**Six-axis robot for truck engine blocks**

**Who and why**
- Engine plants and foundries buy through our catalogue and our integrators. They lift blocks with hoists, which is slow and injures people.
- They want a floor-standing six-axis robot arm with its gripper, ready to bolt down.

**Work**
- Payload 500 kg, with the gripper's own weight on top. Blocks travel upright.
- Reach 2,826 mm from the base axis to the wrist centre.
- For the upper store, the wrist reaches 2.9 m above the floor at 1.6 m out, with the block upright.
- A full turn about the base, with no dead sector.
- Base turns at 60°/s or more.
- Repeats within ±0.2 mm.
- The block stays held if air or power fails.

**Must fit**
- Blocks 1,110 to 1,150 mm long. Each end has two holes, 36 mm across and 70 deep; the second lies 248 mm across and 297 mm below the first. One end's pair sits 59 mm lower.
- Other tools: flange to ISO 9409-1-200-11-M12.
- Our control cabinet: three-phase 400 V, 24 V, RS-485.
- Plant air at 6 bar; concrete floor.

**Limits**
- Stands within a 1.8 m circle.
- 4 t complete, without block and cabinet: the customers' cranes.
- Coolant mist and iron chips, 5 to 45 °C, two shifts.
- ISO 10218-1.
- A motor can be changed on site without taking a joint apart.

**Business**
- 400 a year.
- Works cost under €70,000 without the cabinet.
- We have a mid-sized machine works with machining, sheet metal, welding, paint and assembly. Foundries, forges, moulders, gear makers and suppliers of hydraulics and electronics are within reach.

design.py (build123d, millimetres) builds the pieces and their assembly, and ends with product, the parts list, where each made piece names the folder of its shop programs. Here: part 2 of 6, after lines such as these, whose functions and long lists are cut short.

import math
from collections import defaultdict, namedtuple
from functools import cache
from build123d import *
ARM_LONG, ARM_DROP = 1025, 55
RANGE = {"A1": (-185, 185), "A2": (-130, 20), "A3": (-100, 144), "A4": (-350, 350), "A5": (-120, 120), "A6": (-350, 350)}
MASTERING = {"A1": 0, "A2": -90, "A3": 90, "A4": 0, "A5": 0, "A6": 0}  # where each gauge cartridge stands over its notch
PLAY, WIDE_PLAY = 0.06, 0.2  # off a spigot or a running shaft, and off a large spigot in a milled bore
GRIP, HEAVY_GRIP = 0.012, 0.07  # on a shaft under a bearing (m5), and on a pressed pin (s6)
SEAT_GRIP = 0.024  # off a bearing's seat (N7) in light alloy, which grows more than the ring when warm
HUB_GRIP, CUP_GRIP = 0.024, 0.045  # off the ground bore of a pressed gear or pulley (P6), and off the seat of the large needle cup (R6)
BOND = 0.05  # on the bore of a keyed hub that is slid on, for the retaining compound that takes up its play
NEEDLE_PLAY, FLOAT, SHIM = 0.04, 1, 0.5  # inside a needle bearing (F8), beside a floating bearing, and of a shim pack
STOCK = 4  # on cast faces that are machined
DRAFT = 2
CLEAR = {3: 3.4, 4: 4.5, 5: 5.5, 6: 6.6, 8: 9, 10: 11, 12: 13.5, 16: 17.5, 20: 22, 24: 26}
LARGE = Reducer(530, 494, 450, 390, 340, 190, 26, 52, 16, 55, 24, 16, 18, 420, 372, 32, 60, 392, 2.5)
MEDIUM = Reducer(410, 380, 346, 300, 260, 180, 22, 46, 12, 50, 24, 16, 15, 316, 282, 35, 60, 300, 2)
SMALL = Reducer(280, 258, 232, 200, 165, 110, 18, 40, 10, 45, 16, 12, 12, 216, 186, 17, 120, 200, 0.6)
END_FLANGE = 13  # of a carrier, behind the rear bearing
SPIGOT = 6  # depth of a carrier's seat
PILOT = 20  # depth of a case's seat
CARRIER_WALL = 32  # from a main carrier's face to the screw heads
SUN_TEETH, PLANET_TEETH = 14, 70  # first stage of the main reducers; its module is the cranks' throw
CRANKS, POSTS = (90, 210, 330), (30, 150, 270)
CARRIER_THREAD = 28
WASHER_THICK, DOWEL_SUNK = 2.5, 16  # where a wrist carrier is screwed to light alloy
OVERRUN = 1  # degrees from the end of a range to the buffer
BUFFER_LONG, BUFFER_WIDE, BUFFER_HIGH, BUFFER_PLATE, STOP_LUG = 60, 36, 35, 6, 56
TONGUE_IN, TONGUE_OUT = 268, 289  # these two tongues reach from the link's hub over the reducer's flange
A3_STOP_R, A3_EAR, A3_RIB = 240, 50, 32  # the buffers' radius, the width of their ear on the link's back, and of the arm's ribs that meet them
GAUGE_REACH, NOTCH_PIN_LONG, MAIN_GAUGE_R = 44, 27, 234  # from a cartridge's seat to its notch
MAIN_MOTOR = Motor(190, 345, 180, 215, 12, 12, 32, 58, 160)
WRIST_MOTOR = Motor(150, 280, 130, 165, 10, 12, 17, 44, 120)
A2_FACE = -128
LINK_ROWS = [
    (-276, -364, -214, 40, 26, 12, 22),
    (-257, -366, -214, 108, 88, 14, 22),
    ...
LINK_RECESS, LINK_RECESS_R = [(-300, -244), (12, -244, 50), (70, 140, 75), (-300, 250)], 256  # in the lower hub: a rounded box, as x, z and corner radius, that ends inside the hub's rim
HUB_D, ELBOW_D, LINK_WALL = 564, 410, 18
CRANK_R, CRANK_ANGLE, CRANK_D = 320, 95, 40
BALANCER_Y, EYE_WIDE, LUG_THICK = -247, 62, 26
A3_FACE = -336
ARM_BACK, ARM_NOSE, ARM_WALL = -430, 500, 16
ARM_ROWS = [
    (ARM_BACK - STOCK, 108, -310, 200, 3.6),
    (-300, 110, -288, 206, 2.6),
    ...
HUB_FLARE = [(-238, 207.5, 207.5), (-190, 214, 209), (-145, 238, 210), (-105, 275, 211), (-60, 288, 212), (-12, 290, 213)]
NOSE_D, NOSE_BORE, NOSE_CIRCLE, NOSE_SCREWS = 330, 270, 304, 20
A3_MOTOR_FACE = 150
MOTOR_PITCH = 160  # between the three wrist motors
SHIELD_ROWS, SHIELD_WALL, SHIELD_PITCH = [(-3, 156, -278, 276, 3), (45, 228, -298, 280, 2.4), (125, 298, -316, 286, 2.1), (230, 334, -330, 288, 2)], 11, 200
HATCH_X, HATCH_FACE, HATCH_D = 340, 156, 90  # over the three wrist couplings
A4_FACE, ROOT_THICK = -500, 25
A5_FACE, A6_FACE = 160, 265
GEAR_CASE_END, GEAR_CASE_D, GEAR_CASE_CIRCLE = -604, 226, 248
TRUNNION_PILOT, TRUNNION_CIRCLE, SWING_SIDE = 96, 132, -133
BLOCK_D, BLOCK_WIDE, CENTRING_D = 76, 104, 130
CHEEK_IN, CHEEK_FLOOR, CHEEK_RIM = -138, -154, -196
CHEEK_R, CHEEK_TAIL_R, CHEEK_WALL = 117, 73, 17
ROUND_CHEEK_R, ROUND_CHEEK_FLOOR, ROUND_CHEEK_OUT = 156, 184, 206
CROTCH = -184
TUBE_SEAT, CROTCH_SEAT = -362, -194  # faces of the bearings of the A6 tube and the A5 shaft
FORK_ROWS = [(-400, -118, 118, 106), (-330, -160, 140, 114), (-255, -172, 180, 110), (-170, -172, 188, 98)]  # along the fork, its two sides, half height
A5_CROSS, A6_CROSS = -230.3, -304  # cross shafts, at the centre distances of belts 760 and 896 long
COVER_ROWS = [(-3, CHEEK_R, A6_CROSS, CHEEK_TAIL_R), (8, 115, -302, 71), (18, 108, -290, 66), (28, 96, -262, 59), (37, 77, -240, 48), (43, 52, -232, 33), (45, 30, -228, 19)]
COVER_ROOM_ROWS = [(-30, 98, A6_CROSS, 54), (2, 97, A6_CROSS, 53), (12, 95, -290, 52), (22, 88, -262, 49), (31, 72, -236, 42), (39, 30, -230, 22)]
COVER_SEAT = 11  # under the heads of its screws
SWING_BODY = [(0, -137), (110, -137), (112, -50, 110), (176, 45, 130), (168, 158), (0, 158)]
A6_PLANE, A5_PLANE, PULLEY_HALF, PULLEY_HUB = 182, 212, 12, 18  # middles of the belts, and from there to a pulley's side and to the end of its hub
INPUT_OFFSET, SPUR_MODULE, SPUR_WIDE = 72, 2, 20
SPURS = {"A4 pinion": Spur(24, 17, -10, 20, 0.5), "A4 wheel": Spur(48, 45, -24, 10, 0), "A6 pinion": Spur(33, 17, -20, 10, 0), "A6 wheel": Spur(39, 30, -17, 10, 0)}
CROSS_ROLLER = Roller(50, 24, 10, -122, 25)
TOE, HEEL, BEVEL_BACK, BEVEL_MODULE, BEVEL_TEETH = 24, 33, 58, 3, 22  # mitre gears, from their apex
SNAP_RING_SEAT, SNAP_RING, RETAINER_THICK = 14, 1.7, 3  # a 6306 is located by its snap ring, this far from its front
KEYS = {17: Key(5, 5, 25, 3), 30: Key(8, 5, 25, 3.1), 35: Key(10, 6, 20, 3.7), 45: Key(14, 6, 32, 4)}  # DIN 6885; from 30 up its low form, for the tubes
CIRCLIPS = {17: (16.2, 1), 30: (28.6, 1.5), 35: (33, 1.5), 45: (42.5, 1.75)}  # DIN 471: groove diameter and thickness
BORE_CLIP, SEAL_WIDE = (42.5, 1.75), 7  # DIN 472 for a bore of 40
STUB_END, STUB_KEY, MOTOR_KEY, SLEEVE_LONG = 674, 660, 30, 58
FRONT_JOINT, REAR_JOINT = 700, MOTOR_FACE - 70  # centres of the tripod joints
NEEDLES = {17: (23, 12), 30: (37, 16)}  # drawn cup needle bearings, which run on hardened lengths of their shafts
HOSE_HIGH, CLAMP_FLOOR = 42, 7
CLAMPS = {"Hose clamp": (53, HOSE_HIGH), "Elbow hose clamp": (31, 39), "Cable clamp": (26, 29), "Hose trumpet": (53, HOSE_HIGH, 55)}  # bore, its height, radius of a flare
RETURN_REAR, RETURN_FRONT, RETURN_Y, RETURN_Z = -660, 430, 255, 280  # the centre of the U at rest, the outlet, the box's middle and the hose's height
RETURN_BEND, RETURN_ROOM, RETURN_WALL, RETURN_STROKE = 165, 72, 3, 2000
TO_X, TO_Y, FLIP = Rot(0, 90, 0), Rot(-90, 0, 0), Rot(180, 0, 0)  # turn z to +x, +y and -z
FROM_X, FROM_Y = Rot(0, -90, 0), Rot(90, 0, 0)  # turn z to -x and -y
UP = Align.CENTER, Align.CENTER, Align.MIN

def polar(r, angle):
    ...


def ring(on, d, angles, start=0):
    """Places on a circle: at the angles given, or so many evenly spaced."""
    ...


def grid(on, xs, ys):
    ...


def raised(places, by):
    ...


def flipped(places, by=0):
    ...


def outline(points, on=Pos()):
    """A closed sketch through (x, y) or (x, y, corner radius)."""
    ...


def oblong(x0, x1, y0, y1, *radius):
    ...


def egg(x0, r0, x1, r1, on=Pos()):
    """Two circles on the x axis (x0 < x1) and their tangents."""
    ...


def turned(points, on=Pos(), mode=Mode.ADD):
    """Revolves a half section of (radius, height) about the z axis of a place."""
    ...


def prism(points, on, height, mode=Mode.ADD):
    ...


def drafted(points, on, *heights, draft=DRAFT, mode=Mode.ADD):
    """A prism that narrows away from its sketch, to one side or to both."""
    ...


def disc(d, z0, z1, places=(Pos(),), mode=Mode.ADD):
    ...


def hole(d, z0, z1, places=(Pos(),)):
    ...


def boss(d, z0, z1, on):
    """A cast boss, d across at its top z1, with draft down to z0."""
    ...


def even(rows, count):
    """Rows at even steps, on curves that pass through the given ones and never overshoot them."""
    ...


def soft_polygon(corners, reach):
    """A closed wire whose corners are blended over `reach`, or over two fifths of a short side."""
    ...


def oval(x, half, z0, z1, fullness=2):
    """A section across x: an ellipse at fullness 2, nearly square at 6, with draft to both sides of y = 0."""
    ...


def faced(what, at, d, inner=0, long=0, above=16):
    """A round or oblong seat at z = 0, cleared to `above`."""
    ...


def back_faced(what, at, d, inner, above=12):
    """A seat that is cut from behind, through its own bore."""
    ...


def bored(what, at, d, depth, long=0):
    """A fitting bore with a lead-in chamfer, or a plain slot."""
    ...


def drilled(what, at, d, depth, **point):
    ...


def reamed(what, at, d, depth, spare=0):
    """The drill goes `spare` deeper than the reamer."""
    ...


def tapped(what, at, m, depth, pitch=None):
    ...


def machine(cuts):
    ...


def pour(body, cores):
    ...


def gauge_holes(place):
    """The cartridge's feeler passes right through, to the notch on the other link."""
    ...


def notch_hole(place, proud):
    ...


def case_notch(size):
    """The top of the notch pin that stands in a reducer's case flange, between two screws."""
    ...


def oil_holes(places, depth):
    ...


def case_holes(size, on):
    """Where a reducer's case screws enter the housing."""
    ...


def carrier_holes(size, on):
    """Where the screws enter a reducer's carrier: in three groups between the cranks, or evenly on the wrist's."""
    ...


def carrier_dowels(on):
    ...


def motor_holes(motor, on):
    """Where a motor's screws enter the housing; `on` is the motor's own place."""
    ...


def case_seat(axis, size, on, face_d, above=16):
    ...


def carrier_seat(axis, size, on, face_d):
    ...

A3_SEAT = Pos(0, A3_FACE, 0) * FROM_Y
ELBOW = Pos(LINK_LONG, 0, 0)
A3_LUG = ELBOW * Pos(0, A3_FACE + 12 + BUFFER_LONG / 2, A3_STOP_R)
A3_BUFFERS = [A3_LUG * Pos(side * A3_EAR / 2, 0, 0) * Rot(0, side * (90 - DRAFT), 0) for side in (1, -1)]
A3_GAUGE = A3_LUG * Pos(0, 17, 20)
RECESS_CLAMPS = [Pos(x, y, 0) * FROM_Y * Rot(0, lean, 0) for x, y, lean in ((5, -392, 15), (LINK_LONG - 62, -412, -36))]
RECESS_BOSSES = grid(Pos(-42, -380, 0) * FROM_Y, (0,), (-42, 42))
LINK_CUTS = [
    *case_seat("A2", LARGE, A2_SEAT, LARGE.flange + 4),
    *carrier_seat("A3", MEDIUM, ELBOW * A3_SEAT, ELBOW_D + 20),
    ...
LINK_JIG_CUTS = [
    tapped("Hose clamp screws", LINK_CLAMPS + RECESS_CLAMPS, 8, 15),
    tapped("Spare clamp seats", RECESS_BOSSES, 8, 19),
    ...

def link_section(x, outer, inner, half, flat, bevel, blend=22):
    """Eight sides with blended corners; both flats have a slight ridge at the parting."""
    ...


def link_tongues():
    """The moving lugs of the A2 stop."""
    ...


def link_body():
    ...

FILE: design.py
@cache
def link_cores():
    seat, bore, floor = A2_FACE - LARGE.seat, LARGE.body / 2, A2_FACE - LARGE.length - 6
    with BuildPart() as gear_room:
        turned([(0, floor), (bore + 3, floor, 8), (bore + 3, seat - PILOT - 6), (bore - STOCK, seat - PILOT), (bore - STOCK, seat + STOCK),
                (HUB_D / 2, seat + STOCK), (HUB_D / 2, seat - 12), (TONGUE_OUT + 8, seat - 11), (TONGUE_OUT + 8, seat + 80), (0, seat + 90)], TO_Y)
        add(link_tongues().solids(), mode=Mode.SUBTRACT)
    with BuildPart() as under_ear:
        drafted(oblong(-42, 42, -46, BUFFER_LONG / 2 + 18, 10), A3_LUG * Pos(0, 0, -A3_STOP_R), A3_STOP_R - 20, -30)
        add(link_body(), mode=Mode.SUBTRACT)
    with BuildPart() as recess:
        with BuildSketch(Plane.XZ.offset(22 - floor)) as box:
            add(outline(LINK_RECESS))
            Circle(LINK_RECESS_R, mode=Mode.INTERSECT)
            fillet([v for v in box.vertices() if v.X < -60 and abs(v.Y) > 100], 90)
        extrude(box.sketch, 235, dir=(0, -1, 0))
        fillet(recess.faces().sort_by(Axis.Y)[-1].edges(), 12)
    around = offset(box.sketch, LINK_WALL)
    with BuildPart() as hollow:
        w = LINK_WALL
        rows = [(-60, -420, -312, 248, 190, 58), (0, -450, -312, 257, 170, 84), (70, -476, -312, 254, 144, 106), (150, -499, -312, 244, 120, 114), (250, -508, -312, 228, 104, 114)]
        rows += [(x, outer + w, inner - w - 2, half - w, flat - 6, bevel - 8) for x, outer, inner, half, flat, bevel, _ in LINK_ROWS[7:11]]
        rows += [(1060, -469, -368, 164, 110, 38), (1190, -462, -388, 80, 50, 20)]
        loft([link_section(*row) for row in rows], ruled=True)
        turned([(0, 0), (bore + 24, 0), (bore + 24, floor - 22, 20), (0, floor - 22)], TO_Y, Mode.SUBTRACT)
        # the recesses in both hubs, through which the motor cables enter and leave
        extrude(around, 235, dir=(0, -1, 0), mode=Mode.SUBTRACT)
        loft([link_section(*row) for row in ((10, -448, -364, 90, 55, 28), (100, -474, -364, 104, 62, 32))])
        add(recess.part)
        wall = A3_FACE - CARRIER_WALL - STOCK + 1
        turned([(0, wall + 14), (95, wall + 14), (108, wall), (156, wall, 8), (160, -560), (0, -568)], ELBOW * TO_Y)
        for pad, long in zip(RECESS_CLAMPS, (60, 75)):
            turned([(0, -long), (27, -long), (24, 0), (0, 0)], pad, Mode.SUBTRACT)
        for pad in RECESS_BOSSES:
            turned([(0, -36), (17, -36), (15, 0, 3), (0, 0)], pad, Mode.SUBTRACT)
    with BuildPart() as rod_slot:
        revolve(outline(oblong(244, 420, -EYE_WIDE / 2 - 2, EYE_WIDE / 2 + 2, 26), Pos(0, BALANCER_Y, 0) * Rot(0, 14 - CRANK_ANGLE, 0)), -Axis.Y, 84)
    return [gear_room.part, hollow.part, rod_slot.part, under_ear.part]


def make_link_arm():
    with BuildPart() as link:
        pour(link_body(), link_cores())
        machine(LINK_CUTS + LINK_JIG_CUTS)
    return link.part


# ======== Arm

NOSE = Pos(ARM_NOSE, 0, -ARM_DROP) * TO_X
NOSE_HOLES = ring(NOSE, NOSE_CIRCLE, NOSE_SCREWS, 9)
A3_MOTOR, A3_FLOOR = Pos(0, A3_MOTOR_FACE, 0) * FROM_Y, A3_SEAT * Pos(0, 0, -MEDIUM.length - 6)
WRIST_MOTORS = [Pos(ARM_BACK, 0, k * MOTOR_PITCH - ARM_DROP) * TO_X for k in (1, 0, -1)]  # A4, A5, A6
HATCH = Pos(HATCH_X, HATCH_FACE, -ARM_DROP) * TO_Y
HATCH_HOLES = ring(Pos(), 108, 4, 45)
SHIELD = Pos(ARM_BACK, 0, -ARM_DROP) * FROM_X
SHIELD_HOLES = grid(Pos(), (-SHIELD_PITCH, 0, SHIELD_PITCH), (-90, 90))
RETURN_PADS = [Pos(x, 52, z) * Rot(-DRAFT, 0, 0) for x, z in ((-250, 216), (415, 112))]
RETURN_FEET = [pad * p for pad in RETURN_PADS for p in grid(Pos(), (0,), (-28, 28))]
TOP_CLAMP = Pos(-10, -34, 227) * Rot(DRAFT, 0, 0) * Rot(0, 0, 205)
SIDE_CLAMP = Pos(-340, -122, 60) * FROM_Y * Rot(0, 0, 205)
FLANK_PADS = [Pos(255, -108, 104) * Rot(44, 0, 0), Pos(400, -122, 54) * Rot(50, 0, 0)]  # for the motor hose and the tool hose
FLANK_CLAMPS = [pad * Rot(0, 0, angle) for pad, angle in zip(FLANK_PADS, (110, 104))]
A3_PLUGS = [Rot(0, a, 0) * Pos(ELBOW_D / 2 + 3, -238, 0) * TO_X for a in (-120, 75)]
A3_NOTCH = (ELBOW * Rot(0, MASTERING["A3"], 0)).inverse() * A3_GAUGE * Pos(0, 0, -GAUGE_REACH)
ARM_CUTS = [
    *case_seat("A3", MEDIUM, A3_SEAT, ELBOW_D + 4),
    bored("A3 shaft seal and bearing", [A3_FLOOR], 55 - SEAT_GRIP, 17),
    faced("A3 motor face", [A3_MOTOR * FLIP], 290),
    bored("A3 motor spigot", [A3_MOTOR * FLIP], MAIN_MOTOR.spigot, 6),
    tapped("A3 motor screws", motor_holes(MAIN_MOTOR, A3_MOTOR), MAIN_MOTOR.m, 27),
    faced("Hatch face", [HATCH], 150),
    bored("Hatch bore", [HATCH], HATCH_D, 44),
    tapped("Hatch screws", [HATCH * p for p in HATCH_HOLES], 6, 14),
    faced("Nose", [NOSE], NOSE_D + 20, 220),
    bored("Wrist pilot", [NOSE], NOSE_BORE, 50),
    tapped("Wrist screws", NOSE_HOLES, 10, 24),
    faced("Back wall", [Pos(ARM_BACK, 0, -ARM_DROP) * FROM_X], 260, long=420),
    bored("Wrist motor spigots", flipped(WRIST_MOTORS), WRIST_MOTOR.spigot, 32),
    tapped("Wrist motor screws", [p for on in WRIST_MOTORS for p in motor_holes(WRIST_MOTOR, on)], WRIST_MOTOR.m, 21),
    tapped("Shield screws", [SHIELD * p for p in SHIELD_HOLES], 8, 18),
]
ARM_JIG_CUTS = [tapped("Hose clamp screws", [*FLANK_CLAMPS, TOP_CLAMP, SIDE_CLAMP, *RETURN_FEET], 8, 15), notch_hole(A3_NOTCH, 10), oil_holes(A3_PLUGS, 26)]


@cache
def arm_skin():
    with BuildPart() as skin:
        loft([Face(oval(*row)) for row in even(ARM_ROWS, 14)])
    return skin.part


def hub_section(y, long, high):
    corners = [Vector(long * c, y, high * s) for c, s in ((1, 0), (0, 1), (-1, 0), (0, -1), (1, 0))]
    bulge, centre = 4 * (math.sqrt(2) - 1) / 3, Vector(0, y, 0)
    return Face(Wire([Edge.make_bezier(a, a + (b - centre) * bulge, b + (a - centre) * bulge, b) for a, b in zip(corners, corners[1:])]))


def arm_lug(end):
    """The place of a moving lug of the A3 stop: its face is y = 0, and lies flat on a buffer just past that end of the range."""
    seat = A3_BUFFERS[end]
    return (ELBOW * Rot(0, RANGE["A3"][end] + (2 * end - 1) * OVERRUN, 0)).inverse() * seat * Pos(0, -seat.position.Y, BUFFER_HIGH) * FROM_Y


@cache
def arm_ribs():
    """Two ribs under the hub reach over the reducer's flange, and are the moving lugs of the A3 stop."""
    hub, top, ribs = STOCK - MEDIUM.seat - A3_FACE, -A3_FACE - 12, []
    for end, side, edge in ((0, -1, [(27, 30), (20, top, 14)]), (1, 1, [(-40, 30), (-14, 88, 50), (66, 118, 24), (60, top, 14)])):
        with BuildPart() as rib:
            prism([(side * x, *rest) for x, *rest in ((-75, 30), *edge, (-31, top), (-32, hub - 1), (-75, hub - 1))], Pos(0, 2 * A3_RIB, 0) * FROM_Y, 3 * A3_RIB)
            prism([(-6, 0), (A3_RIB + 6, 0), (A3_RIB - 0.8, top + 10), (0.8, top + 10)], Location(Plane.YZ.offset(-100)), 200, Mode.INTERSECT)  # draft
            fillet([e for e in rib.edges() if e.bounding_box().size.Y < 10 and side * e.center().X > -30.9 and e.center().Z > 31], 10)
        ribs.append(arm_lug(end) * rib.part)
    return ribs


def flank_pad(pad):
    """A seat for a clamp on the arm's shoulder, drawn out to the parting."""
    inner, outer = (Vector(*map(round, (pad * Pos(0, way * 24)).position)) for way in (1, -1))
    with BuildPart() as seat:
        drafted(oblong(inner.X - 26, inner.X + 26, outer.Z - 40, inner.Z + 3, 10), FROM_Y, -outer.Y)
        prism(oblong(-60, 60, -60, 60), pad, 60, Mode.SUBTRACT)
    return seat.part


@cache
def arm_body():
    hub = MEDIUM.seat + A3_FACE - STOCK
    with BuildPart() as body:
        add(arm_skin())
        turned([(0, -70), (140, -70), (NOSE_D / 2, -40, 12), (NOSE_D / 2, STOCK), (0, STOCK)], NOSE)
        loft([hub_section(*row) for row in HUB_FLARE])
        turned([(0, 230), (ELBOW_D / 2 + 1.3, 230), (ELBOW_D / 2, -hub), (0, -hub)], FROM_Y)
        drafted(oblong(-101, 101, -101, 101, 34), Pos(0, 60, 0) * TO_Y, A3_MOTOR_FACE + STOCK - 60)
        boss(44, -45, 0, SIDE_CLAMP)
        boss(126, -50, STOCK, HATCH)
        add(arm_ribs())
        for z in (-SHIELD_PITCH, SHIELD_PITCH):
            drafted(oblong(ARM_BACK - STOCK + 1, ARM_BACK + 50, z - ARM_DROP - 20, z - ARM_DROP + 20, 14), FROM_Y, 103, -103)
        for pad, wide in (*((pad, 45) for pad in RETURN_PADS), (TOP_CLAMP, -26)):
            x, y, z = pad.position
            drafted(oblong(x - 19, x + 19, z - 0.014 * (y + wide) ** 2 - 20, z + abs(y) * math.tan(math.radians(DRAFT)), 4), FROM_Y, -y - wide)
        add([flank_pad(pad) for pad in FLANK_PADS])
    return body.part


@cache
def arm_cores():
    seat, bore, floor = -A3_FACE - MEDIUM.seat, MEDIUM.body / 2, -A3_FACE - MEDIUM.length - 6
    with BuildPart() as gear_room:
        turned([(0, 40), (194, 40), (190, seat - 54), (bore + 3, seat - 40), (bore + 3, seat - PILOT - 6), (bore - STOCK, seat - PILOT),
                (bore - STOCK - 3, seat + 70), (0, seat + 70)], FROM_Y)
        loft([hub_section(*row) for row in ((-196, 184, 170), (-90, 262, 170))])
        add(arm_skin(), mode=Mode.SUBTRACT)
        turned([(0, floor), (38, floor), (42, 40), (0, 40)], FROM_Y, Mode.SUBTRACT)  # boss for the input gear's bearing
    with BuildPart() as hollow:
        rows = [(max(x, ARM_BACK + 28), half - ARM_WALL, z0 + ARM_WALL, z1 - ARM_WALL, n) for x, half, z0, z1, n in ARM_ROWS[:-1]]
        loft([Face(oval(*row)) for row in (*rows, (455, 137, -192, 82, 2))], ruled=True)
        turned([(0, -60), (124, -60), (NOSE_BORE / 2 - STOCK, -30), (NOSE_BORE / 2 - STOCK, STOCK), (175, STOCK), (175, 90), (0, 96)], NOSE)
        prism(oblong(-265, 265, -115, 115, 50), SHIELD * Pos(0, 0, STOCK), 70)
        for on in WRIST_MOTORS:
            disc(WRIST_MOTOR.spigot - 2 * STOCK, -20, 40, [on])
        boss(HATCH_D - 4 * STOCK, -50, 50, HATCH)
        boss(90, -50, 50, A3_MOTOR * FLIP)
        disc(44, 100, floor, [FROM_Y])
        add(gear_room.part)
    with BuildPart() as under_rib:
        drafted(oblong(-40, 78, -16, A3_RIB + 16, 10), arm_lug(1), 145, -30)
        add(arm_body(), mode=Mode.SUBTRACT)
    return [hollow.part, under_rib.part]


def make_arm_housing():
    with BuildPart() as arm:
        pour(arm_body(), arm_cores())
        machine(ARM_CUTS + ARM_JIG_CUTS)
    return arm.part


# ======== Wrist housings

A4_SEAT, A5_SEAT, A6_SEAT = Pos(A4_FACE, 0, 0) * FROM_X, Pos(0, A5_FACE, 0) * TO_Y, Pos(A6_FACE, 0, 0) * TO_X
CHEEK = Pos(0, CHEEK_FLOOR, 0) * FROM_Y
BLOCK = CHEEK * Pos((A5_CROSS + A6_CROSS) / 2, 0, 0)
CROSS_PITCH = A5_CROSS - A6_CROSS
BLOCK_HOLES = grid(Pos(), (-CROSS_PITCH / 2, 0, CROSS_PITCH / 2), (-45, 45))
TRUNNION_HOLES = ring(Pos(), TRUNNION_CIRCLE, 8)
RIM = Pos(0, CHEEK_RIM, 0) * FROM_Y
RIM_HOLES = [*ring(Pos(), 2 * CHEEK_R - CHEEK_WALL, (-90, -45, 0, 45, 90)), *ring(Pos(A6_CROSS, 0, 0), 2 * CHEEK_TAIL_R - CHEEK_WALL, (100, 180, 260)),
             *[Pos(A6_CROSS * k / 4, side * (CHEEK_R + (CHEEK_TAIL_R - CHEEK_R) * k / 4 - CHEEK_WALL / 2 + 1)) for k in (1, 2, 3) for side in (-1, 1)]]
ROLLER_SEAT = CHEEK * Pos(CROSS_ROLLER.x, CROSS_ROLLER.y)
ROUND_COVER = Pos(0, ROUND_CHEEK_FLOOR, 0) * TO_Y
BEARING_RETAINER_HOLES = ring(Pos(), 92, 4, 45)
TUBE_RETAINER, SHAFT_RETAINER = Pos(TUBE_SEAT - SNAP_RING_SEAT, 0, 0) * FROM_X, Pos(BEVEL_BACK + SNAP_RING_SEAT, 0, 0) * TO_X
A5_GAUGE = A5_SEAT * case_notch(SMALL) * Pos(0, 0, GAUGE_REACH)
# The cartridges of A4 and A6 lean in holders, to reach past the reducers' screws; x = 0 is over the notch
HOLDER_GAUGE, HOLDER_HOLES, HOLDER_FOOT = Pos(0, 0, -15) * Rot(0, -30, 0) * Pos(0, 0, GAUGE_REACH), grid(Pos(), (-67, -52), (0,)), 10
A4_HOLDER = Pos(A4_FACE + SPIGOT + STOCK, 0, NOSE_D / 2) * Rot(0, -1.5, 0) * Pos(40, 0, 0)
A6_HOLDER = Rot(67.5 + 180, 0, 0) * Pos(A6_FACE + 2, 0, SMALL.flange / 2)
A4_NOTCH = Pos((A4_HOLDER * Pos(0, 0, -15)).position)


def locating_seat(what, at):
    """The seat of a 6306 whose snap ring is clamped under a retainer."""
    return [faced(f"{what} face", [at], 114, above=12), bored(what, [at], 72 - SEAT_GRIP, 22), tapped(f"{what} screws", [at * p for p in BEARING_RETAINER_HOLES], 5, 13)]


FORK_CUTS = [
    *case_seat("A4", SMALL, A4_SEAT, SMALL.flange + 20),
    *locating_seat("A6 tube bearing", TUBE_RETAINER),
    bored("A5 shaft bearing", [Pos(CROTCH_SEAT, 0, 0) * FROM_X], NEEDLES[17][0] - SEAT_GRIP, NEEDLES[17][1]),
    faced("A5 shaft relief", [Pos(CROTCH_SEAT + 14, 0, 0) * FROM_X], 20, above=3),
    faced("Cover face", [RIM * Pos(A6_CROSS / 2, 0, 0)], 2 * CHEEK_R + 10, long=-A6_CROSS),
    faced("Trunnion seat", [CHEEK], 156, above=8),
    bored("Trunnion pilot", [CHEEK], TRUNNION_PILOT, 20),
    faced("Bevel block seat", [BLOCK], 106, long=CROSS_PITCH, above=8),
    bored("Bevel block slot", [BLOCK], BLOCK_D, 30, long=CROSS_PITCH),
    tapped("Cover screws", [RIM * p for p in RIM_HOLES], 6, 16),
    tapped("Trunnion screws", [CHEEK * p for p in TRUNNION_HOLES], 6, 20),
    tapped("Bevel block screws", [BLOCK * p for p in BLOCK_HOLES], 6, 14),
    faced("Tension roller seat", [ROLLER_SEAT], 64, above=8),
    tapped("Tension roller screw", [ROLLER_SEAT], 10, 20),
    faced("Round cover seat", [ROUND_COVER], 204, CENTRING_D - 20, above=30),
    bored("Centring bore", [ROUND_COVER], CENTRING_D, 32),
    drilled("A5 carrier screws", raised(carrier_holes(SMALL, A5_SEAT), ROUND_CHEEK_FLOOR - A5_FACE), CLEAR[SMALL.carrier_m], 32),
    reamed("A5 carrier dowels", carrier_dowels(ROUND_COVER), 12, 30),
    faced("Gauge seat", [A5_GAUGE], 30),
    back_faced("A5 carrier face", [A5_SEAT * FLIP], 222, CENTRING_D - 4),
]
# a filler and a drain for each of the wrist's four oil rooms: spur gears, A4 reducer, mitre gears, swing housing
ROOT_PLUGS = [Rot(a, 0, 0) * Pos(A4_FACE - 10, 0, NOSE_D / 2 - 0.5) for a in (-36, 144)]
FORK_PLUGS = [Rot(a, 0, 0) * Pos(x, 0, r) for x, r in ((-414, 139), (-290, 114)) for a in (0, 180)]
SWING_PLUGS = [Pos(0, 70, -173) * FLIP, Pos(164, 0, -131) * FLIP]
SWING_DIMPLES = [Rot(0, a, 0) * Pos(0, 122, 170.5) for a in range(126, 420, 12)]
FORK_JIG_CUTS = [gauge_holes(A5_GAUGE)[0], notch_hole(A4_NOTCH, 11), oil_holes(FORK_PLUGS, 26)]
SWING_JIG_CUTS = [tapped("Gauge holder screws", [A6_HOLDER * p for p in HOLDER_HOLES], 6, 12), oil_holes(SWING_PLUGS, 24), drilled("Dimples", SWING_DIMPLES, 10, 4, point=118)]
ROOT_JIG_CUTS = [
    tapped("Gauge holder screws", [A4_HOLDER * p for p in HOLDER_HOLES], 6, 12),
    oil_holes(ROOT_PLUGS, 14),
    drilled("Oil ways", ROOT_PLUGS, 10, 68, point=118),
    drilled("Oil holes", [p * Pos(-26, 0, -63) * FROM_X for p in ROOT_PLUGS], 8, 25, point=118),
]
SWING_CUTS = [
    faced("Reducer side", [Pos(0, A5_FACE - 6, 0) * TO_Y], 360, 240),
    faced("A5 case recess", [A5_SEAT * Pos(0, 0, -SMALL.seat)], SMALL.flange + 6, SMALL.body - 20, above=45),
    *case_seat("A5", SMALL, A5_SEAT, 0)[1:],
    faced("Trunnion side", [Pos(0, SWING_SIDE, 0) * FROM_Y], 230, 80),
    bored("Trunnion bearing", [Pos(0, SWING_SIDE, 0) * FROM_Y], 110 - SEAT_GRIP, 16),  # its inner ring slides on the trunnion
    *case_seat("A6", SMALL, A6_SEAT, SMALL.flange + 20),
    *locating_seat("A6 shaft bearing", SHAFT_RETAINER),
]
GEAR_CASE = Pos(GEAR_CASE_END, 0, 0) * FROM_X
GEAR_CASE_HOLES = ring(Pos(), GEAR_CASE_CIRCLE, 8, 22.5)
ROOT_CUTS = [
    *carrier_seat("A4", SMALL, A4_SEAT, NOSE_D + 20),
    bored("A4 tube seal", [A4_SEAT * FLIP], 62, ROOT_THICK + STOCK + 2),
    drilled("Wrist screws", ring(Pos(A4_FACE + SPIGOT, 0, 0) * TO_X, NOSE_CIRCLE, NOSE_SCREWS, 9), CLEAR[10], 40),
    faced("Bearing plate face", [GEAR_CASE], NOSE_BORE + 20, GEAR_CASE_D - 30),
    faced("Flange and pilot", raised([A4_SEAT], ROOT_THICK), NOSE_D + 20, NOSE_BORE - WIDE_PLAY, above=20),
    faced("A4 screw seats", raised([A4_SEAT], ROOT_THICK), 194, 50, above=8),
    reamed("A4 carrier dowel", flipped(carrier_dowels(A4_SEAT)[:1]), 12, ROOT_THICK + STOCK),  # the pilot centres the carrier, so one diamond pin is enough
    bored("Bearing plate pilot", [GEAR_CASE], GEAR_CASE_D, 66),
    tapped("Bearing plate screws", [GEAR_CASE * p for p in GEAR_CASE_HOLES], 8, 18),
]


@cache
def root_body():
    end, flange = A4_FACE - GEAR_CASE_END + STOCK, ROOT_THICK + 3
    with BuildPart() as body:
        turned([(26, -SPIGOT - STOCK), (NOSE_D / 2, -SPIGOT - STOCK), (NOSE_D / 2 - 1, flange), (139, flange, 3), (138.5, flange + 10), (134, flange + 15), (132.6, end),
                (110, end), (107, flange, 6), (27.5, flange)], A4_SEAT)
    return body.part


def make_wrist_root():
    with BuildPart() as root:
        pour(root_body(), [])
        machine(ROOT_CUTS + ROOT_JIG_CUTS)
    return root.part


def fork_section(x, y0, y1, high):
    side = [(y0 + 3, 0.5 * high), (y0 + 80, high), (y1 - 80, high), (y1 - 3, 0.5 * high)]
    return Face(soft_polygon([(x, y, z) for y, z in [(y0, 0), *side, (y1, 0), *[(y, -z) for y, z in side[::-1]]]], 60))


@cache
def fork_body():
    rear = A4_FACE + SMALL.seat - STOCK
    with BuildPart() as long_cheek:
        extrude(egg(A6_CROSS, CHEEK_TAIL_R, 0, CHEEK_R, Pos(0, CHEEK_IN, 0) * FROM_Y), CHEEK_IN - CHEEK_RIM + STOCK, dir=(0, -1, 0))
        fillet(long_cheek.faces().sort_by(Axis.Y)[-1].edges(), 12)
    with BuildPart() as round_cheek:
        extrude(egg(-205, 66, 0, ROUND_CHEEK_R, Pos(0, A5_FACE + 1, 0) * TO_Y), ROUND_CHEEK_OUT - A5_FACE - 1, dir=(0, 1, 0))
        fillet(round_cheek.faces().sort_by(Axis.Y)[-1].edges(), 26)
        disc(210, -3, 2, [A5_SEAT])
    with BuildPart() as body:
        loft([fork_section(*row) for row in FORK_ROWS])
        # the crotch is rounded back to clear the swing housing's neck
        prism([(CROTCH - 60, -125), (CROTCH + 2, -46, 60), (CROTCH + 4, 0), (CROTCH + 2, 46, 60), (CROTCH - 60, 125), (-100, 125), (-100, -125)], Pos(0, 220, 0) * FROM_Y, 440, Mode.SUBTRACT)
        turned([(0, CROTCH + 9), (22, CROTCH + 8), (34, CROTCH), (0, CROTCH)], TO_X)
        turned([(0, rear), (SMALL.flange / 2, rear), (SMALL.flange / 2, -385, 40), (90, -315), (0, -315)], TO_X)
        add([long_cheek.part, round_cheek.part])
    return body.part


@cache
def fork_cores():
    seat, bore = A4_FACE + SMALL.seat, SMALL.body / 2
    with BuildPart() as inside:
        turned([(0, seat - 60), (160, seat - 55), (160, seat - STOCK), (bore - STOCK, seat - STOCK), (bore - STOCK, seat + PILOT), (bore + 2, seat + PILOT + 6),
                (bore + 2, TUBE_SEAT - 19, 4), (32, TUBE_SEAT - 19), (32, TUBE_SEAT + 10), (0, TUBE_SEAT + 10)], TO_X)
        loft([fork_section(*row) for row in ((TUBE_SEAT + 4, -100, 100, 92), (-300, -125, 125, 92), (-245, -128, 150, 84), (CROTCH_SEAT - 8, -128, 150, 48))])
        disc(100, CROTCH_SEAT - 20, CROTCH_SEAT, [TO_X])
        extrude(egg(-CROSS_PITCH / 2, BLOCK_D / 2 - STOCK, CROSS_PITCH / 2, BLOCK_D / 2 - STOCK, BLOCK * Pos(0, 0, 10)), 40, dir=(0, 1, 0))
        extrude(egg(-CROSS_PITCH / 2, BLOCK_D / 2 + 1.5, CROSS_PITCH / 2, BLOCK_D / 2 + 1.5, BLOCK * Pos(0, 0, -24)), 90, dir=(0, 1, 0))
        extrude(egg(A6_CROSS, CHEEK_TAIL_R - CHEEK_WALL, 0, CHEEK_R - CHEEK_WALL, CHEEK * Pos(0, 0, 3)), 70, dir=(0, -1, 0))  # room for the belts
        extrude(egg(A6_CROSS, CHEEK_TAIL_R + 10, 0, CHEEK_R + 10, RIM * Pos(0, 0, STOCK)), 50, dir=(0, -1, 0))
    with BuildPart() as between:
        prism(oblong(CROTCH + 14, 200, -170, 170), Pos(0, A5_FACE + 1, 0) * FROM_Y, A5_FACE + 1 - CHEEK_IN)
        hole(210, -3, 2, [A5_SEAT])
        disc(CENTRING_D - 2 * STOCK, -30, 30, [ROUND_COVER])
        disc(196, 3, 30, [ROUND_COVER])
        turned(oblong(116, 138, 0, 26, 6), A5_SEAT)  # these two lighten the round cheek
        prism([(-168, -58, 8), (-100, -82), (-130, 0), (-100, 82), (-168, 58, 8)], A5_SEAT, 26)
        extrude(egg(-205, 46, 0, ROUND_CHEEK_R - 20, Pos(0, ROUND_CHEEK_OUT, 0) * TO_Y), 50, dir=(0, 1, 0))
    return [inside.part, between.part]


def make_fork():
    with BuildPart() as fork:
        pour(fork_body(), fork_cores())
        machine(FORK_CUTS + FORK_JIG_CUTS)
    return fork.part


@cache
def swing_body():
    end = A6_FACE - SMALL.seat + STOCK
    with BuildPart() as body:
        turned(SWING_BODY, TO_Y * Rot(0, 0, 180))
        turned([(0, 0), (96, 0), (130, 120, 150), (132, 180, 20), (SMALL.flange / 2, 192, 8), (SMALL.flange / 2, end), (0, end)], TO_X)
        fillet([e for e in body.edges() if e.geom_type == GeomType.BSPLINE], 20)
    return body.part


@cache
def swing_cores():
    bore, a5, a6 = SMALL.body / 2, A5_FACE - SMALL.seat, A6_FACE - SMALL.seat
    with BuildPart() as inside:
        turned([(0, -190), (130, -186), (130, SWING_SIDE - STOCK), (50, SWING_SIDE - STOCK), (50, -108), (92, -108, 10), (94, -45, 100), (152, 48, 30), (152, 88, 10), (bore + 2, 88),
                (bore + 2, a5 - PILOT - 6), (bore - STOCK, a5 - PILOT), (bore - STOCK, a5 + 3), (139, a5 + 3), (139, A5_FACE - 2), (185, A5_FACE - 2), (185, 210), (0, 215)], TO_Y * Rot(0, 0, 180))
        turned([(0, 60), (84, 60), (106, 140), (bore + 2, 150), (bore + 2, a6 - PILOT - 6), (bore - STOCK, a6 - PILOT), (bore - STOCK, a6 + STOCK), (152, a6 + STOCK), (152, a6 + 55), (0, a6 + 60)], TO_X)
        prism(oblong(54, 76, -120, 42), Pos(0, 0, -160), 320, Mode.SUBTRACT)  # bulkhead for the A6 shaft
    return [inside.part]


def make_swing_housing():
    with BuildPart() as swing:
        pour(swing_body(), swing_cores())
        machine(SWING_CUTS + SWING_JIG_CUTS)
    return swing.part


# ======== Cast covers

BELT_COVER_CUTS = [
    faced("Joint face", [Pos(A6_CROSS / 2, 0, 0) * FLIP], 2 * CHEEK_R + 10, long=-A6_CROSS),
    drilled("Cover screws", flipped(RIM_HOLES), CLEAR[6], COVER_SEAT + 2),
    faced("Screw seats", raised(RIM_HOLES, COVER_SEAT), 12, above=20),
]


def cover_sections(rows):
    return [egg(tail, tail_r, 0, r, Pos(0, 0, z)) for z, r, tail, tail_r in rows]


@cache
def belt_cover_cores():
    with BuildPart() as room:
        loft(cover_sections(COVER_ROOM_ROWS), ruled=True)
    return [room.part]


@cache
def belt_cover_body():
    with BuildPart() as body:
        loft(cover_sections(COVER_ROWS))
    return body.part


def make_belt_cover():
    with BuildPart() as cover:
        pour(belt_cover_body(), belt_cover_cores())
        machine(BELT_COVER_CUTS)
    return cover.part


SHIELD_CUTS = [
    faced("Joint face", [FLIP], 330, long=400),
    drilled("Shield screws", flipped(SHIELD_HOLES), CLEAR[8], 16),
    faced("Screw seats", raised(SHIELD_HOLES, 10), 16, above=4),
]


def shield_sections(wall=0):
    rows = [(max(z, wall + 1) if wall else z, half - wall * (2 - z / 230) + (z < 0) * 2 * wall, low + wall, high - wall, n) for z, half, low, high, n in SHIELD_ROWS]
    return [Rot(0, -90, 0) * Rot(180, 0, 0) * Face(oval(*row)) for row in rows]


@cache
def motor_shield_body():
    """A bowl that flares round the three wrist motors and is open toward the link."""
    with BuildPart() as body:
        loft(shield_sections())
        loft(shield_sections(SHIELD_WALL), mode=Mode.SUBTRACT)
        prism([(-104, 22), (-60, 215, 50), (400, 215), (400, 300), (-400, 300), (-400, 22)], Location(Plane.YZ.offset(-450)), 900, Mode.SUBTRACT)
        prism(oblong(-170, 170, -300, -110, 30), Pos(0, 0, -STOCK), 40, Mode.SUBTRACT)  # way for the motors' cables
        drafted(oblong(-238, 238, -78, 78, 21), Pos(0, 0, -STOCK), 20, draft=-DRAFT, mode=Mode.SUBTRACT)
    return body.part


def motor_shield_cores():
    with BuildPart() as inside:
        loft(shield_sections())
        add(motor_shield_body(), mode=Mode.SUBTRACT)
        drafted(oblong(-200, 200, -60, 60, 20), Pos(0, 0, -3), -30)
    return [inside.part]


def make_motor_shield():
    with BuildPart() as shield:
        pour(motor_shield_body(), [])
        machine(SHIELD_CUTS)
    return shield.part


# ======== Standard parts

KEY_SIZE = {4: 3, 5: 4, 6: 5, 8: 6, 10: 8, 12: 10, 16: 14}


def hexagon(across, z0, z1, mode=Mode.ADD):
    prism([polar(across / math.sqrt(3), 60 * k) for k in range(6)], Pos(0, 0, z0), z1 - z0, mode)


def shank(m, length):
    return [(0, -length), (m / 2 - 0.6, -length), (m / 2, 0.6 - length), (m / 2, 0)]


def hub_keyway(d):
    """Width of a hub's keyway, and how far it reaches from the axis."""
    return KEYS[d].wide, d / 2 + KEYS[d].high - KEYS[d].sunk + 0.3

def keyed_bore(d, z0, z1, play=-HUB_GRIP, sides=(0,)):
    wide, reach = hub_keyway(d)
    hole(d + play, z0, z1)
    for side in sides:
        prism(oblong(0, reach, -wide / 2, wide / 2), Rot(0, 0, side) * Pos(0, 0, z0), z1 - z0, Mode.SUBTRACT)


@cache
def make_screw(m, length):
    head = {4: 7, 5: 8.5, 6: 10, 8: 13, 10: 16}.get(m, 1.5 * m) / 2
    with BuildPart() as screw:
        turned([*shank(m, length), (head, 0), (head, 0.9 * m), (head - 0.1 * m, m), (0, m)])
        hexagon(KEY_SIZE[m], 0.45 * m, m, Mode.SUBTRACT)
    return screw.part


@cache
def make_button_screw(m, length):
    head = {4: 7.6, 5: 9.5, 6: 10.5, 8: 14}[m] / 2
    with BuildPart() as screw:
        turned([*shank(m, length), (head, 0), (head, 0.08 * m), (0.9 * head, 0.22 * m), (0.42 * head, 0.55 * m), (0, 0.55 * m)])
        hexagon(max(KEY_SIZE[m] - 1, 2.5), 0.2 * m, m, Mode.SUBTRACT)
    return screw.part


@cache
def make_foot_bolt():
    with BuildPart() as bolt:
        turned([*shank(24, 70), (0, 0)])
        hexagon(36, 0, 15)
    return bolt.part


@cache
def make_nut(m, across, high):
    with BuildPart() as nut:
        hexagon(across, 0, high)
        hole(m, 0, high)
    return nut.part


@cache
def make_ring(bore, d, wide):
    """A washer, bush or plain ring."""
    with BuildPart() as part:
        turned(oblong(bore / 2, d / 2, 0, wide))
    return part.part


def make_diamond_pin():
    """Its end is relieved toward the pilot or round dowel that it works with, and bears on two lands across that line."""
    with BuildPart() as pin:
        disc(12 - PLAY, 0, DOWEL_SUNK + 1)
        prism([(-7, 0), (0, -5), (7, 0), (0, 5)], Pos(), DOWEL_SUNK + 1, Mode.INTERSECT)
        disc(12, DOWEL_SUNK + 1, 40)
    return pin.part


BEARINGS = {6203: (17, 40, 12), 6204: (20, 47, 14), 6006: (30, 55, 13), 6007: (35, 62, 14), 6306: (30, 72, 19), 61907: (35, 55, 10), 61916: (80, 110, 16)}


@cache
def make_bearing_ring(number, outer):
    """The row of balls is drawn as a bead in the outer ring"""
    bore, d, wide = BEARINGS[number]
    race = bore + 0.32 * (d - bore)
    with BuildPart() as part:
        turned(oblong(race / 2 + 0.1, d / 2, 0, wide) if outer else oblong(bore / 2, race / 2, 0, wide))
        with Locations((0, 0, wide / 2)):
            Torus((d + bore) / 4, 0.14 * (d - bore) + (0 if outer else 0.2), mode=Mode.ADD if outer else Mode.SUBTRACT)
        if outer and number == 6306:
            turned(oblong(d / 2 - 2, d / 2 + 3.3, SNAP_RING_SEAT, SNAP_RING_SEAT + SNAP_RING))
    return part.part


@cache
def make_lip_seal(bore, d, wide):
    r, out = bore / 2, d / 2
    lip = r - min(out - r, r / 2) / 8  # the free lip is smaller than its shaft
    with BuildPart() as seal:
        turned([(r + 0.6, 0), (out, 0), (out, wide), (out - 1.5, wide), (out - 1.5, 2.5), (r + 2, 2.5), (r + 2, wide - 1), (r + 0.5, wide - 1), (lip, wide - 2), (lip, wide - 3), (r + 0.6, wide - 5)])
    return seal.part


@cache
def make_o_ring(bore, cord):
    with BuildPart() as seal:
        Torus((bore + cord) / 2, cord / 2)
    return seal.part


@cache
def make_key(d):
    with BuildPart() as key:
        with BuildSketch():
            SlotOverall(KEYS[d].long, KEYS[d].wide)
        extrude(amount=KEYS[d].high)
    return key.part


@cache
def make_bore_clip():
    groove, thick = BORE_CLIP
    with BuildPart() as clip:
        turned(oblong(groove / 2 - 3.9, groove / 2, 0, thick))
        prism(oblong(-5, 5, -groove, 0), Pos(), thick, Mode.SUBTRACT)
    return clip.part


@cache
def make_circlip(d):
    groove, thick = CIRCLIPS[d]
    with BuildPart() as clip:
        turned(oblong(groove / 2, groove / 2 + 2.3 * thick, 0, thick))
        prism(oblong(-0.1 * d, 0.1 * d, -d, 0), Pos(), thick, Mode.SUBTRACT)
    return clip.part


@cache
def make_plug(m):
    with BuildPart() as plug:
        turned([*shank(m, 10), (0, 0)])
        hexagon(m / 2 - 1, -5, 0, Mode.SUBTRACT)
    return plug.part


@cache
def make_vent_plug():
    with BuildPart() as plug:
        turned([*shank(18, 10), (7, 0), (7, 10), (10, 10), (10, 22, 2), (0, 22)])
        hexagon(22, 0, 7)
        hole(4, -10, 14)
    return plug.part


@cache
def make_gauge_cartridge():
    """The feeler is drawn back by its spring; the dial gauge that replaces the cap pushes it into the notch."""
    with BuildPart() as cartridge:
        turned([(0, 1 - GAUGE_REACH), (1.5, 3.5 - GAUGE_REACH), (1.5, 12 - GAUGE_REACH), (4, 12 - GAUGE_REACH), (4, -7), *shank(12, 7)[1:], (7, 0), (7, 10), (9, 10), (9, 22, 2), (0, 22)])
        hexagon(17, 0, 6)
    return cartridge.part


@cache
def make_buffer():
    with BuildPart() as buffer:
        drafted(oblong(-BUFFER_WIDE / 2, BUFFER_WIDE / 2, -BUFFER_LONG / 2, BUFFER_LONG / 2, 4), Pos(), BUFFER_HIGH)
        hole(CLEAR[8], 0, BUFFER_PLATE)
        hole(14, BUFFER_PLATE, BUFFER_HIGH)
    return buffer.part


@cache
def make_hose_clamp(bore, high, flare=0):
    """A ring on a foot, with one screw under the hose."""
    with BuildPart() as clamp:
        prism(oblong(-15, 15, -bore / 6 - 9, bore / 6 + 9, 4), Pos(), high)
        turned(oblong(bore / 2, bore / 2 + 6, -15, 15), Pos(0, 0, high) * TO_X)
        turned([(0, -15), (bore / 2 + 2, -15), (bore / 2, -11), (bore / 2, 11), (bore / 2 + 2, 15), (0, 15)], Pos(0, 0, high) * TO_X, Mode.SUBTRACT)
        if flare:
            with BuildSketch(Plane.XZ) as lip:
                with BuildLine():
                    bend = CenterArc((-10, high + bore / 2 + flare + 1), flare - 3, -90, -50)
                SlotArc(bend, 6)
            revolve(lip.sketch, Axis((0, 0, high), (1, 0, 0)))
        hole(CLEAR[8], 0, CLAMP_FLOOR)
        hole(14, CLAMP_FLOOR, 2 * high)
    return clamp.part


RETURN_INLET = Pos(RETURN_FRONT - 115, RETURN_Y - 10, RETURN_Z - 62) * Rot(0, 0, 115) * Rot(0, -20, 0)


def make_hose_return_unit():
    """A shell on two feet, with a clamp at its inlet and a trumpet at its outlet. The sprung slide that draws the U to the rear is left out"""
    half, middle = RETURN_ROOM / 2, Pos(RETURN_REAR, RETURN_Y, RETURN_Z)
    outlet, inlet = Pos(RETURN_FRONT, RETURN_Y - RETURN_BEND, RETURN_Z) * TO_X, RETURN_INLET * TO_X

    def case(grown, mode):
        r = half + grown
        extrude(egg(-RETURN_BEND, r, RETURN_BEND, r, middle * Location(Plane.YZ)), RETURN_FRONT + grown - RETURN_REAR, dir=(1, 0, 0), mode=mode)
        revolve(egg(-RETURN_BEND, r, RETURN_BEND, r, middle * Location(Plane.YZ)).split(Plane.ZX.offset(RETURN_Y)), Axis(middle.position, (0, 0, 1)), 180, mode=mode)

    with BuildPart() as unit:
        case(RETURN_WALL, Mode.ADD)
        turned([(0, -20), (half + 6, -20), (half + 6, 62, 40), (half + 28, 90), (0, 90)], outlet)
        disc(66, -15, 15, [inlet])
        prism(oblong(-15, 15, -42, 42), RETURN_INLET, 40)
        for pad in RETURN_PADS:
            prism(oblong(-15, 15, -40, 40, 4), pad, RETURN_Z - pad.position.Z)
            prism([(30, -26), (300, -8), (300, 0), (30, 0)], Location(Plane.YZ.offset(pad.position.X)) * Pos(pad.position.Y, RETURN_Z - half, -10), 20)
        case(0, Mode.SUBTRACT)
        turned([(0, -20), (half, -20), (half, 65, 45), (half + 22, 90), (0, 90)], outlet, Mode.SUBTRACT)
        hole(CLAMPS["Hose clamp"][0], -15, 15, [inlet])
        extrude(egg(30, 32, 130, 52, RETURN_INLET * Rot(0, 20, 0) * Pos(14, 0, 10) * Rot(0, 0, 10)), 50, dir=(0, 0, 1), mode=Mode.SUBTRACT)
        hole(CLEAR[8], 0, CLAMP_FLOOR, RETURN_FEET)
        hole(14, CLAMP_FLOOR, RETURN_Z, RETURN_FEET)
    return unit.part


# ======== Gear teeth


def flank(module, teeth, addendum=1, backlash=0.3):
    """Radius and half angle of an involute tooth at its root, and at three points from the base circle to the tip."""
    pitch = module * teeth / 2
    base, root, tip = pitch * math.cos(math.radians(20)), pitch - 1.25 * module, pitch + addendum * module
    roll = lambda r: math.sqrt((r / base) ** 2 - 1) - math.acos(base / r)
    start = max(base, root + 0.1)
    return [(r, 90 / teeth + math.degrees(roll(pitch) - roll(max(r, base)) - backlash / 4 / pitch)) for r in (root, start, start + 0.4 * (tip - start), tip)]


def spur_teeth(module, teeth, on, wide, addendum=1):
    (root, half), *curve = flank(module, teeth, addendum)
    up, down = ([polar(r, side * t) for r, t in curve] for side in (-1, 1))
    with BuildLine(mode=Mode.PRIVATE) as tooth:
        ThreePointArc(*up)
        Line(up[-1], down[-1])
        ThreePointArc(*down[::-1])
        Polyline(down[0], polar(root, half), polar(root, 360 / teeth - half), polar(curve[0][0], 360 / teeth - curve[0][1]))
    extrude(on * Face(Wire([Rot(0, 0, 360 * k / teeth) * edge for k in range(teeth) for edge in tooth.edges()])), wide, dir=(0, 0, 1))


def spline(z0, z1, play=0, mode=Mode.ADD):
    """Six straight teeth, ISO 14 6 x 26 x 32."""
    disc(26 + play, z0, z1, mode=mode)
    for a in (0, 60, 120):
        prism(oblong(-15.7 - play, 15.7 + play, -3 - play / 2, 3 + play / 2), Rot(0, 0, a) * Pos(0, 0, z0), z1 - z0, mode)


@cache
def make_mitre_gear(bore):
    """The apex is at z = 0; the tooth's form is laid out on the back cone. The spiral teeth are drawn straight"""
    slant, small = math.sqrt(2), TOE / HEEL
    (root, half), *curve = flank(BEVEL_MODULE, BEVEL_TEETH * slant)

    def section(scale):
        sides = [[Vector(*polar(r / slant, side * t * slant), 2 * HEEL - r / slant) * scale for r, t in [(root - 0.6, half), *curve]] for side in (-1, 1)]
        flat = lambda p: p * (2 * HEEL * scale / (p.X + p.Z))
        a, b = ([flat(p) for p in side] for side in sides)
        return Face(Wire([Edge.make_three_point_arc(*a[1:]), Edge.make_line(a[3], b[3]), Edge.make_three_point_arc(*b[:0:-1]), *Wire.make_polygon([b[1], b[0], a[0], a[1]], close=False).edges()]))

    with BuildPart() as tooth:
        loft([section(1.01 * small), section(0.99)], ruled=True)
    r, z, hub = root / slant, 2 * HEEL - root / slant, bore / 2 + 6
    with BuildPart() as gear:
        turned([(0, TOE), ((r + z) * small - z * small - 1.5, TOE), (r * small, z * small), (r, z), (r - 4, z + 4), (hub, z + 4), (hub, BEVEL_BACK - 2), (hub - 1.5, BEVEL_BACK - SHIM), (0, BEVEL_BACK - SHIM)])
        add([place * tooth.part for place in (Rot(0, 0, 360 * k / BEVEL_TEETH) for k in range(BEVEL_TEETH))])
        keyed_bore(bore, 0, BEVEL_BACK)
    return gear.part


@cache
def make_spur_gear(name):
    teeth, bore, z0, z1, phase = SPURS[name]
    with BuildPart() as gear:
        spur_teeth(SPUR_MODULE, teeth, Pos(0, 0, -SPUR_WIDE / 2) * Rot(0, 0, 360 * phase / teeth), SPUR_WIDE)
        disc(bore + 16, z0, z1)
        keyed_bore(bore, z0, z1)
    return gear.part


def pitch_radius(belt, teeth):
    return belt.pitch * teeth / 2 / math.pi


@cache
def make_pulley(belt, teeth, bore, flanged, phase=0, sides=(0,)):
    r, half = pitch_radius(belt, teeth) - belt.sunk, PULLEY_HALF
    with BuildPart() as pulley:
        disc(2 * r, -half, half)
        hole(0.67 * belt.pitch, -half, half, ring(Pos(), 2 * r - 0.24 * belt.pitch, teeth, 360 * phase / teeth))
        if flanged:
            disc(2 * r + 6, 0, 1.5, [Pos(0, 0, -half), Pos(0, 0, half - 1.5)])
        if bore == 17:
            disc(34, half, PULLEY_HUB)
        keyed_bore(bore, -half, PULLEY_HUB, sides=sides)
    return pulley.part


@cache
def make_belt(belt, centres):
    """The large pulley is at the origin, the small one toward -x."""
    loop = lambda out: egg(-centres, pitch_radius(belt, belt.small) + out, 0, pitch_radius(belt, belt.large) + out)
    line = loop(0).outer_wire()
    count, first = round(line.length / belt.pitch), line.param_at_point((pitch_radius(belt, belt.large), 0, 0))
    middles = loop(-belt.sunk - 0.12 * belt.pitch).outer_wire()
    with BuildPart() as part:
        extrude(loop(0.2 * belt.pitch) - loop(-belt.sunk), belt.wide / 2, both=True)
        disc(0.6 * belt.pitch, -belt.wide / 2, belt.wide / 2, [Pos(middles.closest_points(line @ ((first + k / count) % 1))[0]) for k in range(count)])
    return part.part


ROLLER_LIP, ROLLER_SUNK = 2, 15


def make_cross_roller(high):
    """The wheel and its eccentric, `high` from the seat to the belt's middle; they are drawn as one piece"""
    d, wide, throw, *_ = CROSS_ROLLER
    top = high + wide / 2 + ROLLER_LIP
    with BuildPart() as roller:
        disc(d - 10, 0, top, [Pos(throw, 0)])
        turned([(0, -wide / 2), (d / 2, -wide / 2, 1), (d / 2, wide / 2, 1), (0, wide / 2)], Pos(throw, 0, high))
        hole(10.2, 0, top)
        hole(17, top - ROLLER_SUNK, top)
    return roller.part


JOINT_SPAN = REAR_JOINT - FRONT_JOINT, MOTOR_PITCH - INPUT_OFFSET
JOINT_ENDS = [Pos(), Pos(0, 0, math.hypot(*JOINT_SPAN)) * FLIP]
JOINT_R, TRIPOD_D, TRIPOD_ROLLER = 31, 34, 18


@cache
def make_joint_hub():
    """The closed cup of a plunging tripod joint, about the joint's centre."""
    with BuildPart() as hub:
        Sphere(JOINT_R)
        disc(34, -55, 0)
        hole(2 * JOINT_R, 12, JOINT_R)
        hole(30, -14, 12)
        hole(TRIPOD_ROLLER + 0.15, -14, 12, ring(Pos(), TRIPOD_D, 3))
        keyed_bore(17, -55, -25, BOND)
    return hub.part


@cache
def make_joint_shaft():
    """Each end has three rollers on needles; they are drawn in one with the shaft"""
    with BuildPart() as shaft:
        disc(22, -8, math.hypot(*JOINT_SPAN) + 8)
        with Locations(*(roller for end in JOINT_ENDS for roller in ring(end, TRIPOD_D, 3))):
            Sphere(TRIPOD_ROLLER / 2)
    return shaft.part


@cache
def make_joint_boot():
    inner = [(JOINT_R, -3), (JOINT_R, 18), (21, 22), (26, 28), (16, 33), (20, 39), (11, 44), (11, 54)]
    with BuildPart() as boot:
        turned([*inner, *[(r + 2.5, z) for r, z in inner[::-1]]])
    return boot.part


# ======== Cycloidal reducers


def stack(size):
    """The depths at which the pin ring starts and ends, and the width of a main bearing."""
    return size.seat + 1, size.seat + 4 + 2 * size.disc, size.seat - 21


def crank_places(size):
    return [Pos()] if size is SMALL else ring(Pos(), size.throw * (SUN_TEETH + PLANET_TEETH), CRANKS)


def posts(size):
    """Diameter and places of the posts that pass through the discs."""
    return (30, ring(Pos(), 136, 6)) if size is SMALL else (32 * size.throw, ring(Pos(), 92 * size.throw, POSTS))


def crank_sizes(size):
    """Diameters of a crank's journals and of its eccentrics."""
    return (60, 74) if size is SMALL else (18 * size.throw, 26 * size.throw)


def disc_places(size, phase=0):
    """The second disc is the first turned over, half a turn of the cranks later."""
    front, rear, _ = stack(size)
    return [Pos(*polar(size.throw, phase), -front - 1 - size.disc / 2), Pos(*polar(-size.throw, phase), 1 - rear + size.disc / 2) * Rot(0, 180, 0)]


@cache
def make_reducer_case(size):
    front, rear, wide = stack(size)
    end, body, race, pins, seat = rear + wide + END_FLANGE, (size.body - PLAY) / 2, size.race / 2, size.pin_circle / 2, -size.seat
    with BuildPart() as case:
        turned([(race, -8), (body, -8), (body, -size.neck), (size.flange / 2 - 1.5, -size.neck), (size.flange / 2, -size.neck - 1.5), (size.flange / 2, seat), (body, seat), (body, seat - 8), (body - 3.2, seat - 8),
                (body - 3.2, seat - 13.4), (body, seat - 13.4), (body, 1 - end), (body - 1, -end), (race, -end), (race, -rear), (pins, -rear), (pins, -front), (race, -front)])
        disc(5.2 * size.throw, -front, -rear, ring(Pos(), size.pin_circle, size.pins))
        hole(CLEAR[size.case_m], 0, size.seat, case_holes(size, Pos()))
        if size is not MEDIUM:
            hole(12, 0, -NOTCH_PIN_LONG, [case_notch(size)])
    return case.part


CARRIER_FILLER = Pos(-124, 0, 0)  # beside the motor of A1 or A2


@cache
def make_reducer_carrier(size):
    front, rear, wide = stack(size)
    r, journal, (post_d, post_places) = (size.carrier - PLAY) / 2, (size.journal - PLAY) / 2, posts(size)
    with BuildPart() as carrier:
        turned([(0, 0), (r - 1, 0), (r, -1), (r, -21.9), (journal, -21.9), (journal, -front), (0, -front)])
        disc(post_d, -front, -rear, post_places)
        turned([(0, -rear), (journal, -rear), (journal, -rear - wide - 0.1), (r, -rear - wide - 0.1), (r, -rear - wide - END_FLANGE), (0, -rear - wide - END_FLANGE)])
        hole(60, 0, -size.length)
        hole(crank_sizes(size)[0], -22, -size.length, crank_places(size))
        hole(size.carrier_m, 0, -CARRIER_THREAD, carrier_holes(size, Pos()))
        if size is LARGE:
            turned(oblong(24 + PLAY, 31, -39.9, -14.1))  # bearing of the input gear
            hole(MAIN_MOTOR.spigot, 0, -SPIGOT)
            hole(MAIN_MOTOR.m, 0, -18, motor_holes(MAIN_MOTOR, FLIP))
            hole(18, 0, -front, [CARRIER_FILLER])
        elif size is MEDIUM:
            disc(60, 0, -SPIGOT)
        else:
            hole(CENTRING_D, 0, -SPIGOT)
            hole(12, 0, -DOWEL_SUNK, carrier_dowels(Pos()))
    return carrier.part


@cache
def make_cycloid_disc(size):
    n, r, e, (post_d, post_places) = size.pins, size.pin_circle / 2, size.throw, posts(size)

    def point(t):
        centre = Vector(polar(r, t)) - Vector(polar(e, n * t))
        return centre - (Vector(polar(r, t)) - Vector(polar(e * n, n * t))).normalized() * (2.6 * e + 0.2)

    steps = (-0.09, 0, 0.09), (0.09, 0.27, 0.5), (0.5, 0.73, 0.91)  # three arcs to a lobe
    lobes = [Edge.make_three_point_arc(*(point(360 * (k + s) / (n - 1)) for s in arc)) for k in range(n - 1) for arc in steps]
    with BuildPart() as lobed:
        extrude(Face(Wire(lobes)), size.disc / 2, both=True)
        hole(post_d + 2 * e + 0.4, -size.disc, size.disc, post_places)
        hole(crank_sizes(size)[1] + 2 * PLAY, -size.disc, size.disc, crank_places(size))
        hole(60, -size.disc, size.disc)
    return lobed.part


@cache
def make_crank(size):
    journal, eccentric = crank_sizes(size)
    with BuildPart() as crank:
        disc(journal - PLAY, -22.1, 19 - size.length)
        disc(eccentric, -size.disc / 2, size.disc / 2, disc_places(size))
        spur_teeth(size.throw, PLANET_TEETH, Pos(0, 0, 1 - size.length), 18, addendum=0.8)
    return crank.part


@cache
def make_eccentric(bore, sides=(0,)):
    journal, eccentric = crank_sizes(SMALL)
    with BuildPart() as sleeve:
        disc(journal - PLAY, -10, -SMALL.length)
        disc(eccentric, -SMALL.disc / 2, SMALL.disc / 2, disc_places(SMALL))
        keyed_bore(bore, -SMALL.length, 0, BOND, sides)
    return sleeve.part


@cache
def make_input_gear(size):
    """On A1 and A2 the motor sits on the carrier; on A3 it sits across the arm, at the end of a long shaft."""
    motor = FLIP if size is LARGE else A3_SEAT.inverse() * A3_MOTOR
    reach = abs(motor.position.Z + size.length - 10) - 10
    with BuildPart() as gear:
        turned([(0, 10), (27, 10), (27, 14), (24, 14), (24, 40), (27, 40), (27, 64), (17.5, 72), (17.5, reach - 3), (14, reach), (0, reach)], motor)
        spline(*sorted((motor * Pos(0, 0, z)).position.Z for z in (10, 60)), 2 * PLAY, Mode.SUBTRACT)
        spur_teeth(size.throw, SUN_TEETH, Pos(0, 0, -size.length) * Rot(0, 0, 90), 20)
    return gear.part


# ======== Servo motors: the shaft points to +z, the sockets stand on the +y side

SOCKET_X, SOCKET_OUT, SOCKET_LONG = 24, 26, 28


def socket_place(motor, side):
    """The mouth of the power socket (side 1) or of the resolver's (side -1)."""
    return Pos(side * SOCKET_X, motor.square / 2 + SOCKET_OUT, 30 - motor.length + SOCKET_LONG)


def motor_layout(motor):
    """Where the stator ends, and where brake, rear bearing and resolver begin."""
    return 112 - motor.length, 70 - motor.length, 44 - motor.length, 16 - motor.length


@cache
def make_motor_housing(motor):
    half, notch, end = motor.square / 2, motor.circle / math.sqrt(8) - motor.m, -motor.length
    _, brake, bearing, resolver = motor_layout(motor)

    def section(half):
        side = [(half, -notch + 4, 5), (half, notch - 4, 5), (notch, notch, 5)]
        return [((Rot(0, 0, a) * Pos(x, y)).position.X, (Rot(0, 0, a) * Pos(x, y)).position.Y, r) for a in range(0, 360, 90) for x, y, r in side]

    with BuildPart() as housing:
        prism(oblong(-half, half, -half, half, 0.12 * motor.square), Pos(), -motor.lip)
        disc(motor.spigot - PLAY, 0, 4)
        prism(section(half - 2), Pos(), end)
        for z0, z1 in ((-motor.lip, -45), (-48, end + 63), (end + 60, end + 3)):  # front shield, stator case and rear cap
            prism(section(half), Pos(0, 0, z0), z1 - z0)
        for side, d in ((1, 42 if motor is MAIN_MOTOR else 28), (-1, 22)):  # M40 or M23, and M17
            mouth = socket_place(motor, side)
            disc(d + 2, -SOCKET_OUT - 2, d / 2 + 1, [mouth * Pos(0, 0, -SOCKET_LONG) * TO_Y])
            disc(d - 4, -SOCKET_LONG, 0, [mouth])
        hole(motor.stator, -26, brake)
        hole(2 * motor.shaft + 8, 4, resolver)
        hole(CLEAR[motor.m], 0, motor.lip, motor_holes(motor, Pos()))
    return housing.part


@cache
def make_motor_stator(motor):
    r, end = motor.stator / 2, motor_layout(motor)[0]
    with BuildPart() as stator:
        turned(oblong(0.6 * r, r, end + 20, -50))
        lathed(plain(1.84 * r, end, -30, -4), plain(1.32 * r, end, -30, 4))  # end windings
    return stator.part


@cache
def make_motor_rotor(motor):
    end, brake, _, resolver = motor_layout(motor)
    with BuildPart() as rotor:
        disc(motor.shaft + 3 - PLAY, resolver, 9)
        disc(0.6 * motor.stator - 2, end + 20, -50)
        disc(0.75 * motor.stator, brake + 28.3, brake + 36)  # the brake's armature
        if motor is MAIN_MOTOR:
            spline(9, motor.shaft_long)
        else:
            turned([(0, 0), *shank(motor.shaft + GRIP, motor.shaft_long)], FLIP)
            add(key_place(motor.shaft, MOTOR_KEY) * make_key(motor.shaft), mode=Mode.SUBTRACT)
    return rotor.part


def key_place(d, z):
    return Pos(d / 2 - KEYS[d].sunk, 0, z) * TO_X


# ======== Hydraulic, pneumatic and electric units


@cache
def make_accumulator():
    with BuildPart() as vessel:
        turned([*shank(22, 14), (18, 0), (18, 30), (12, 210), (12, 229), (11, 230), (0, 230)])
        hexagon(41, 0, 16)
        for r, mode in ((80, Mode.ADD), (73, Mode.SUBTRACT)):
            disc(2 * r, 102, 136, mode=mode)
            with Locations(Pos(0, 0, 136), Pos(0, 0, 102) * FLIP):
                Sphere(r, 0, 90, align=UP, mode=mode)
        hole(12, -14, 40)
    return vessel.part
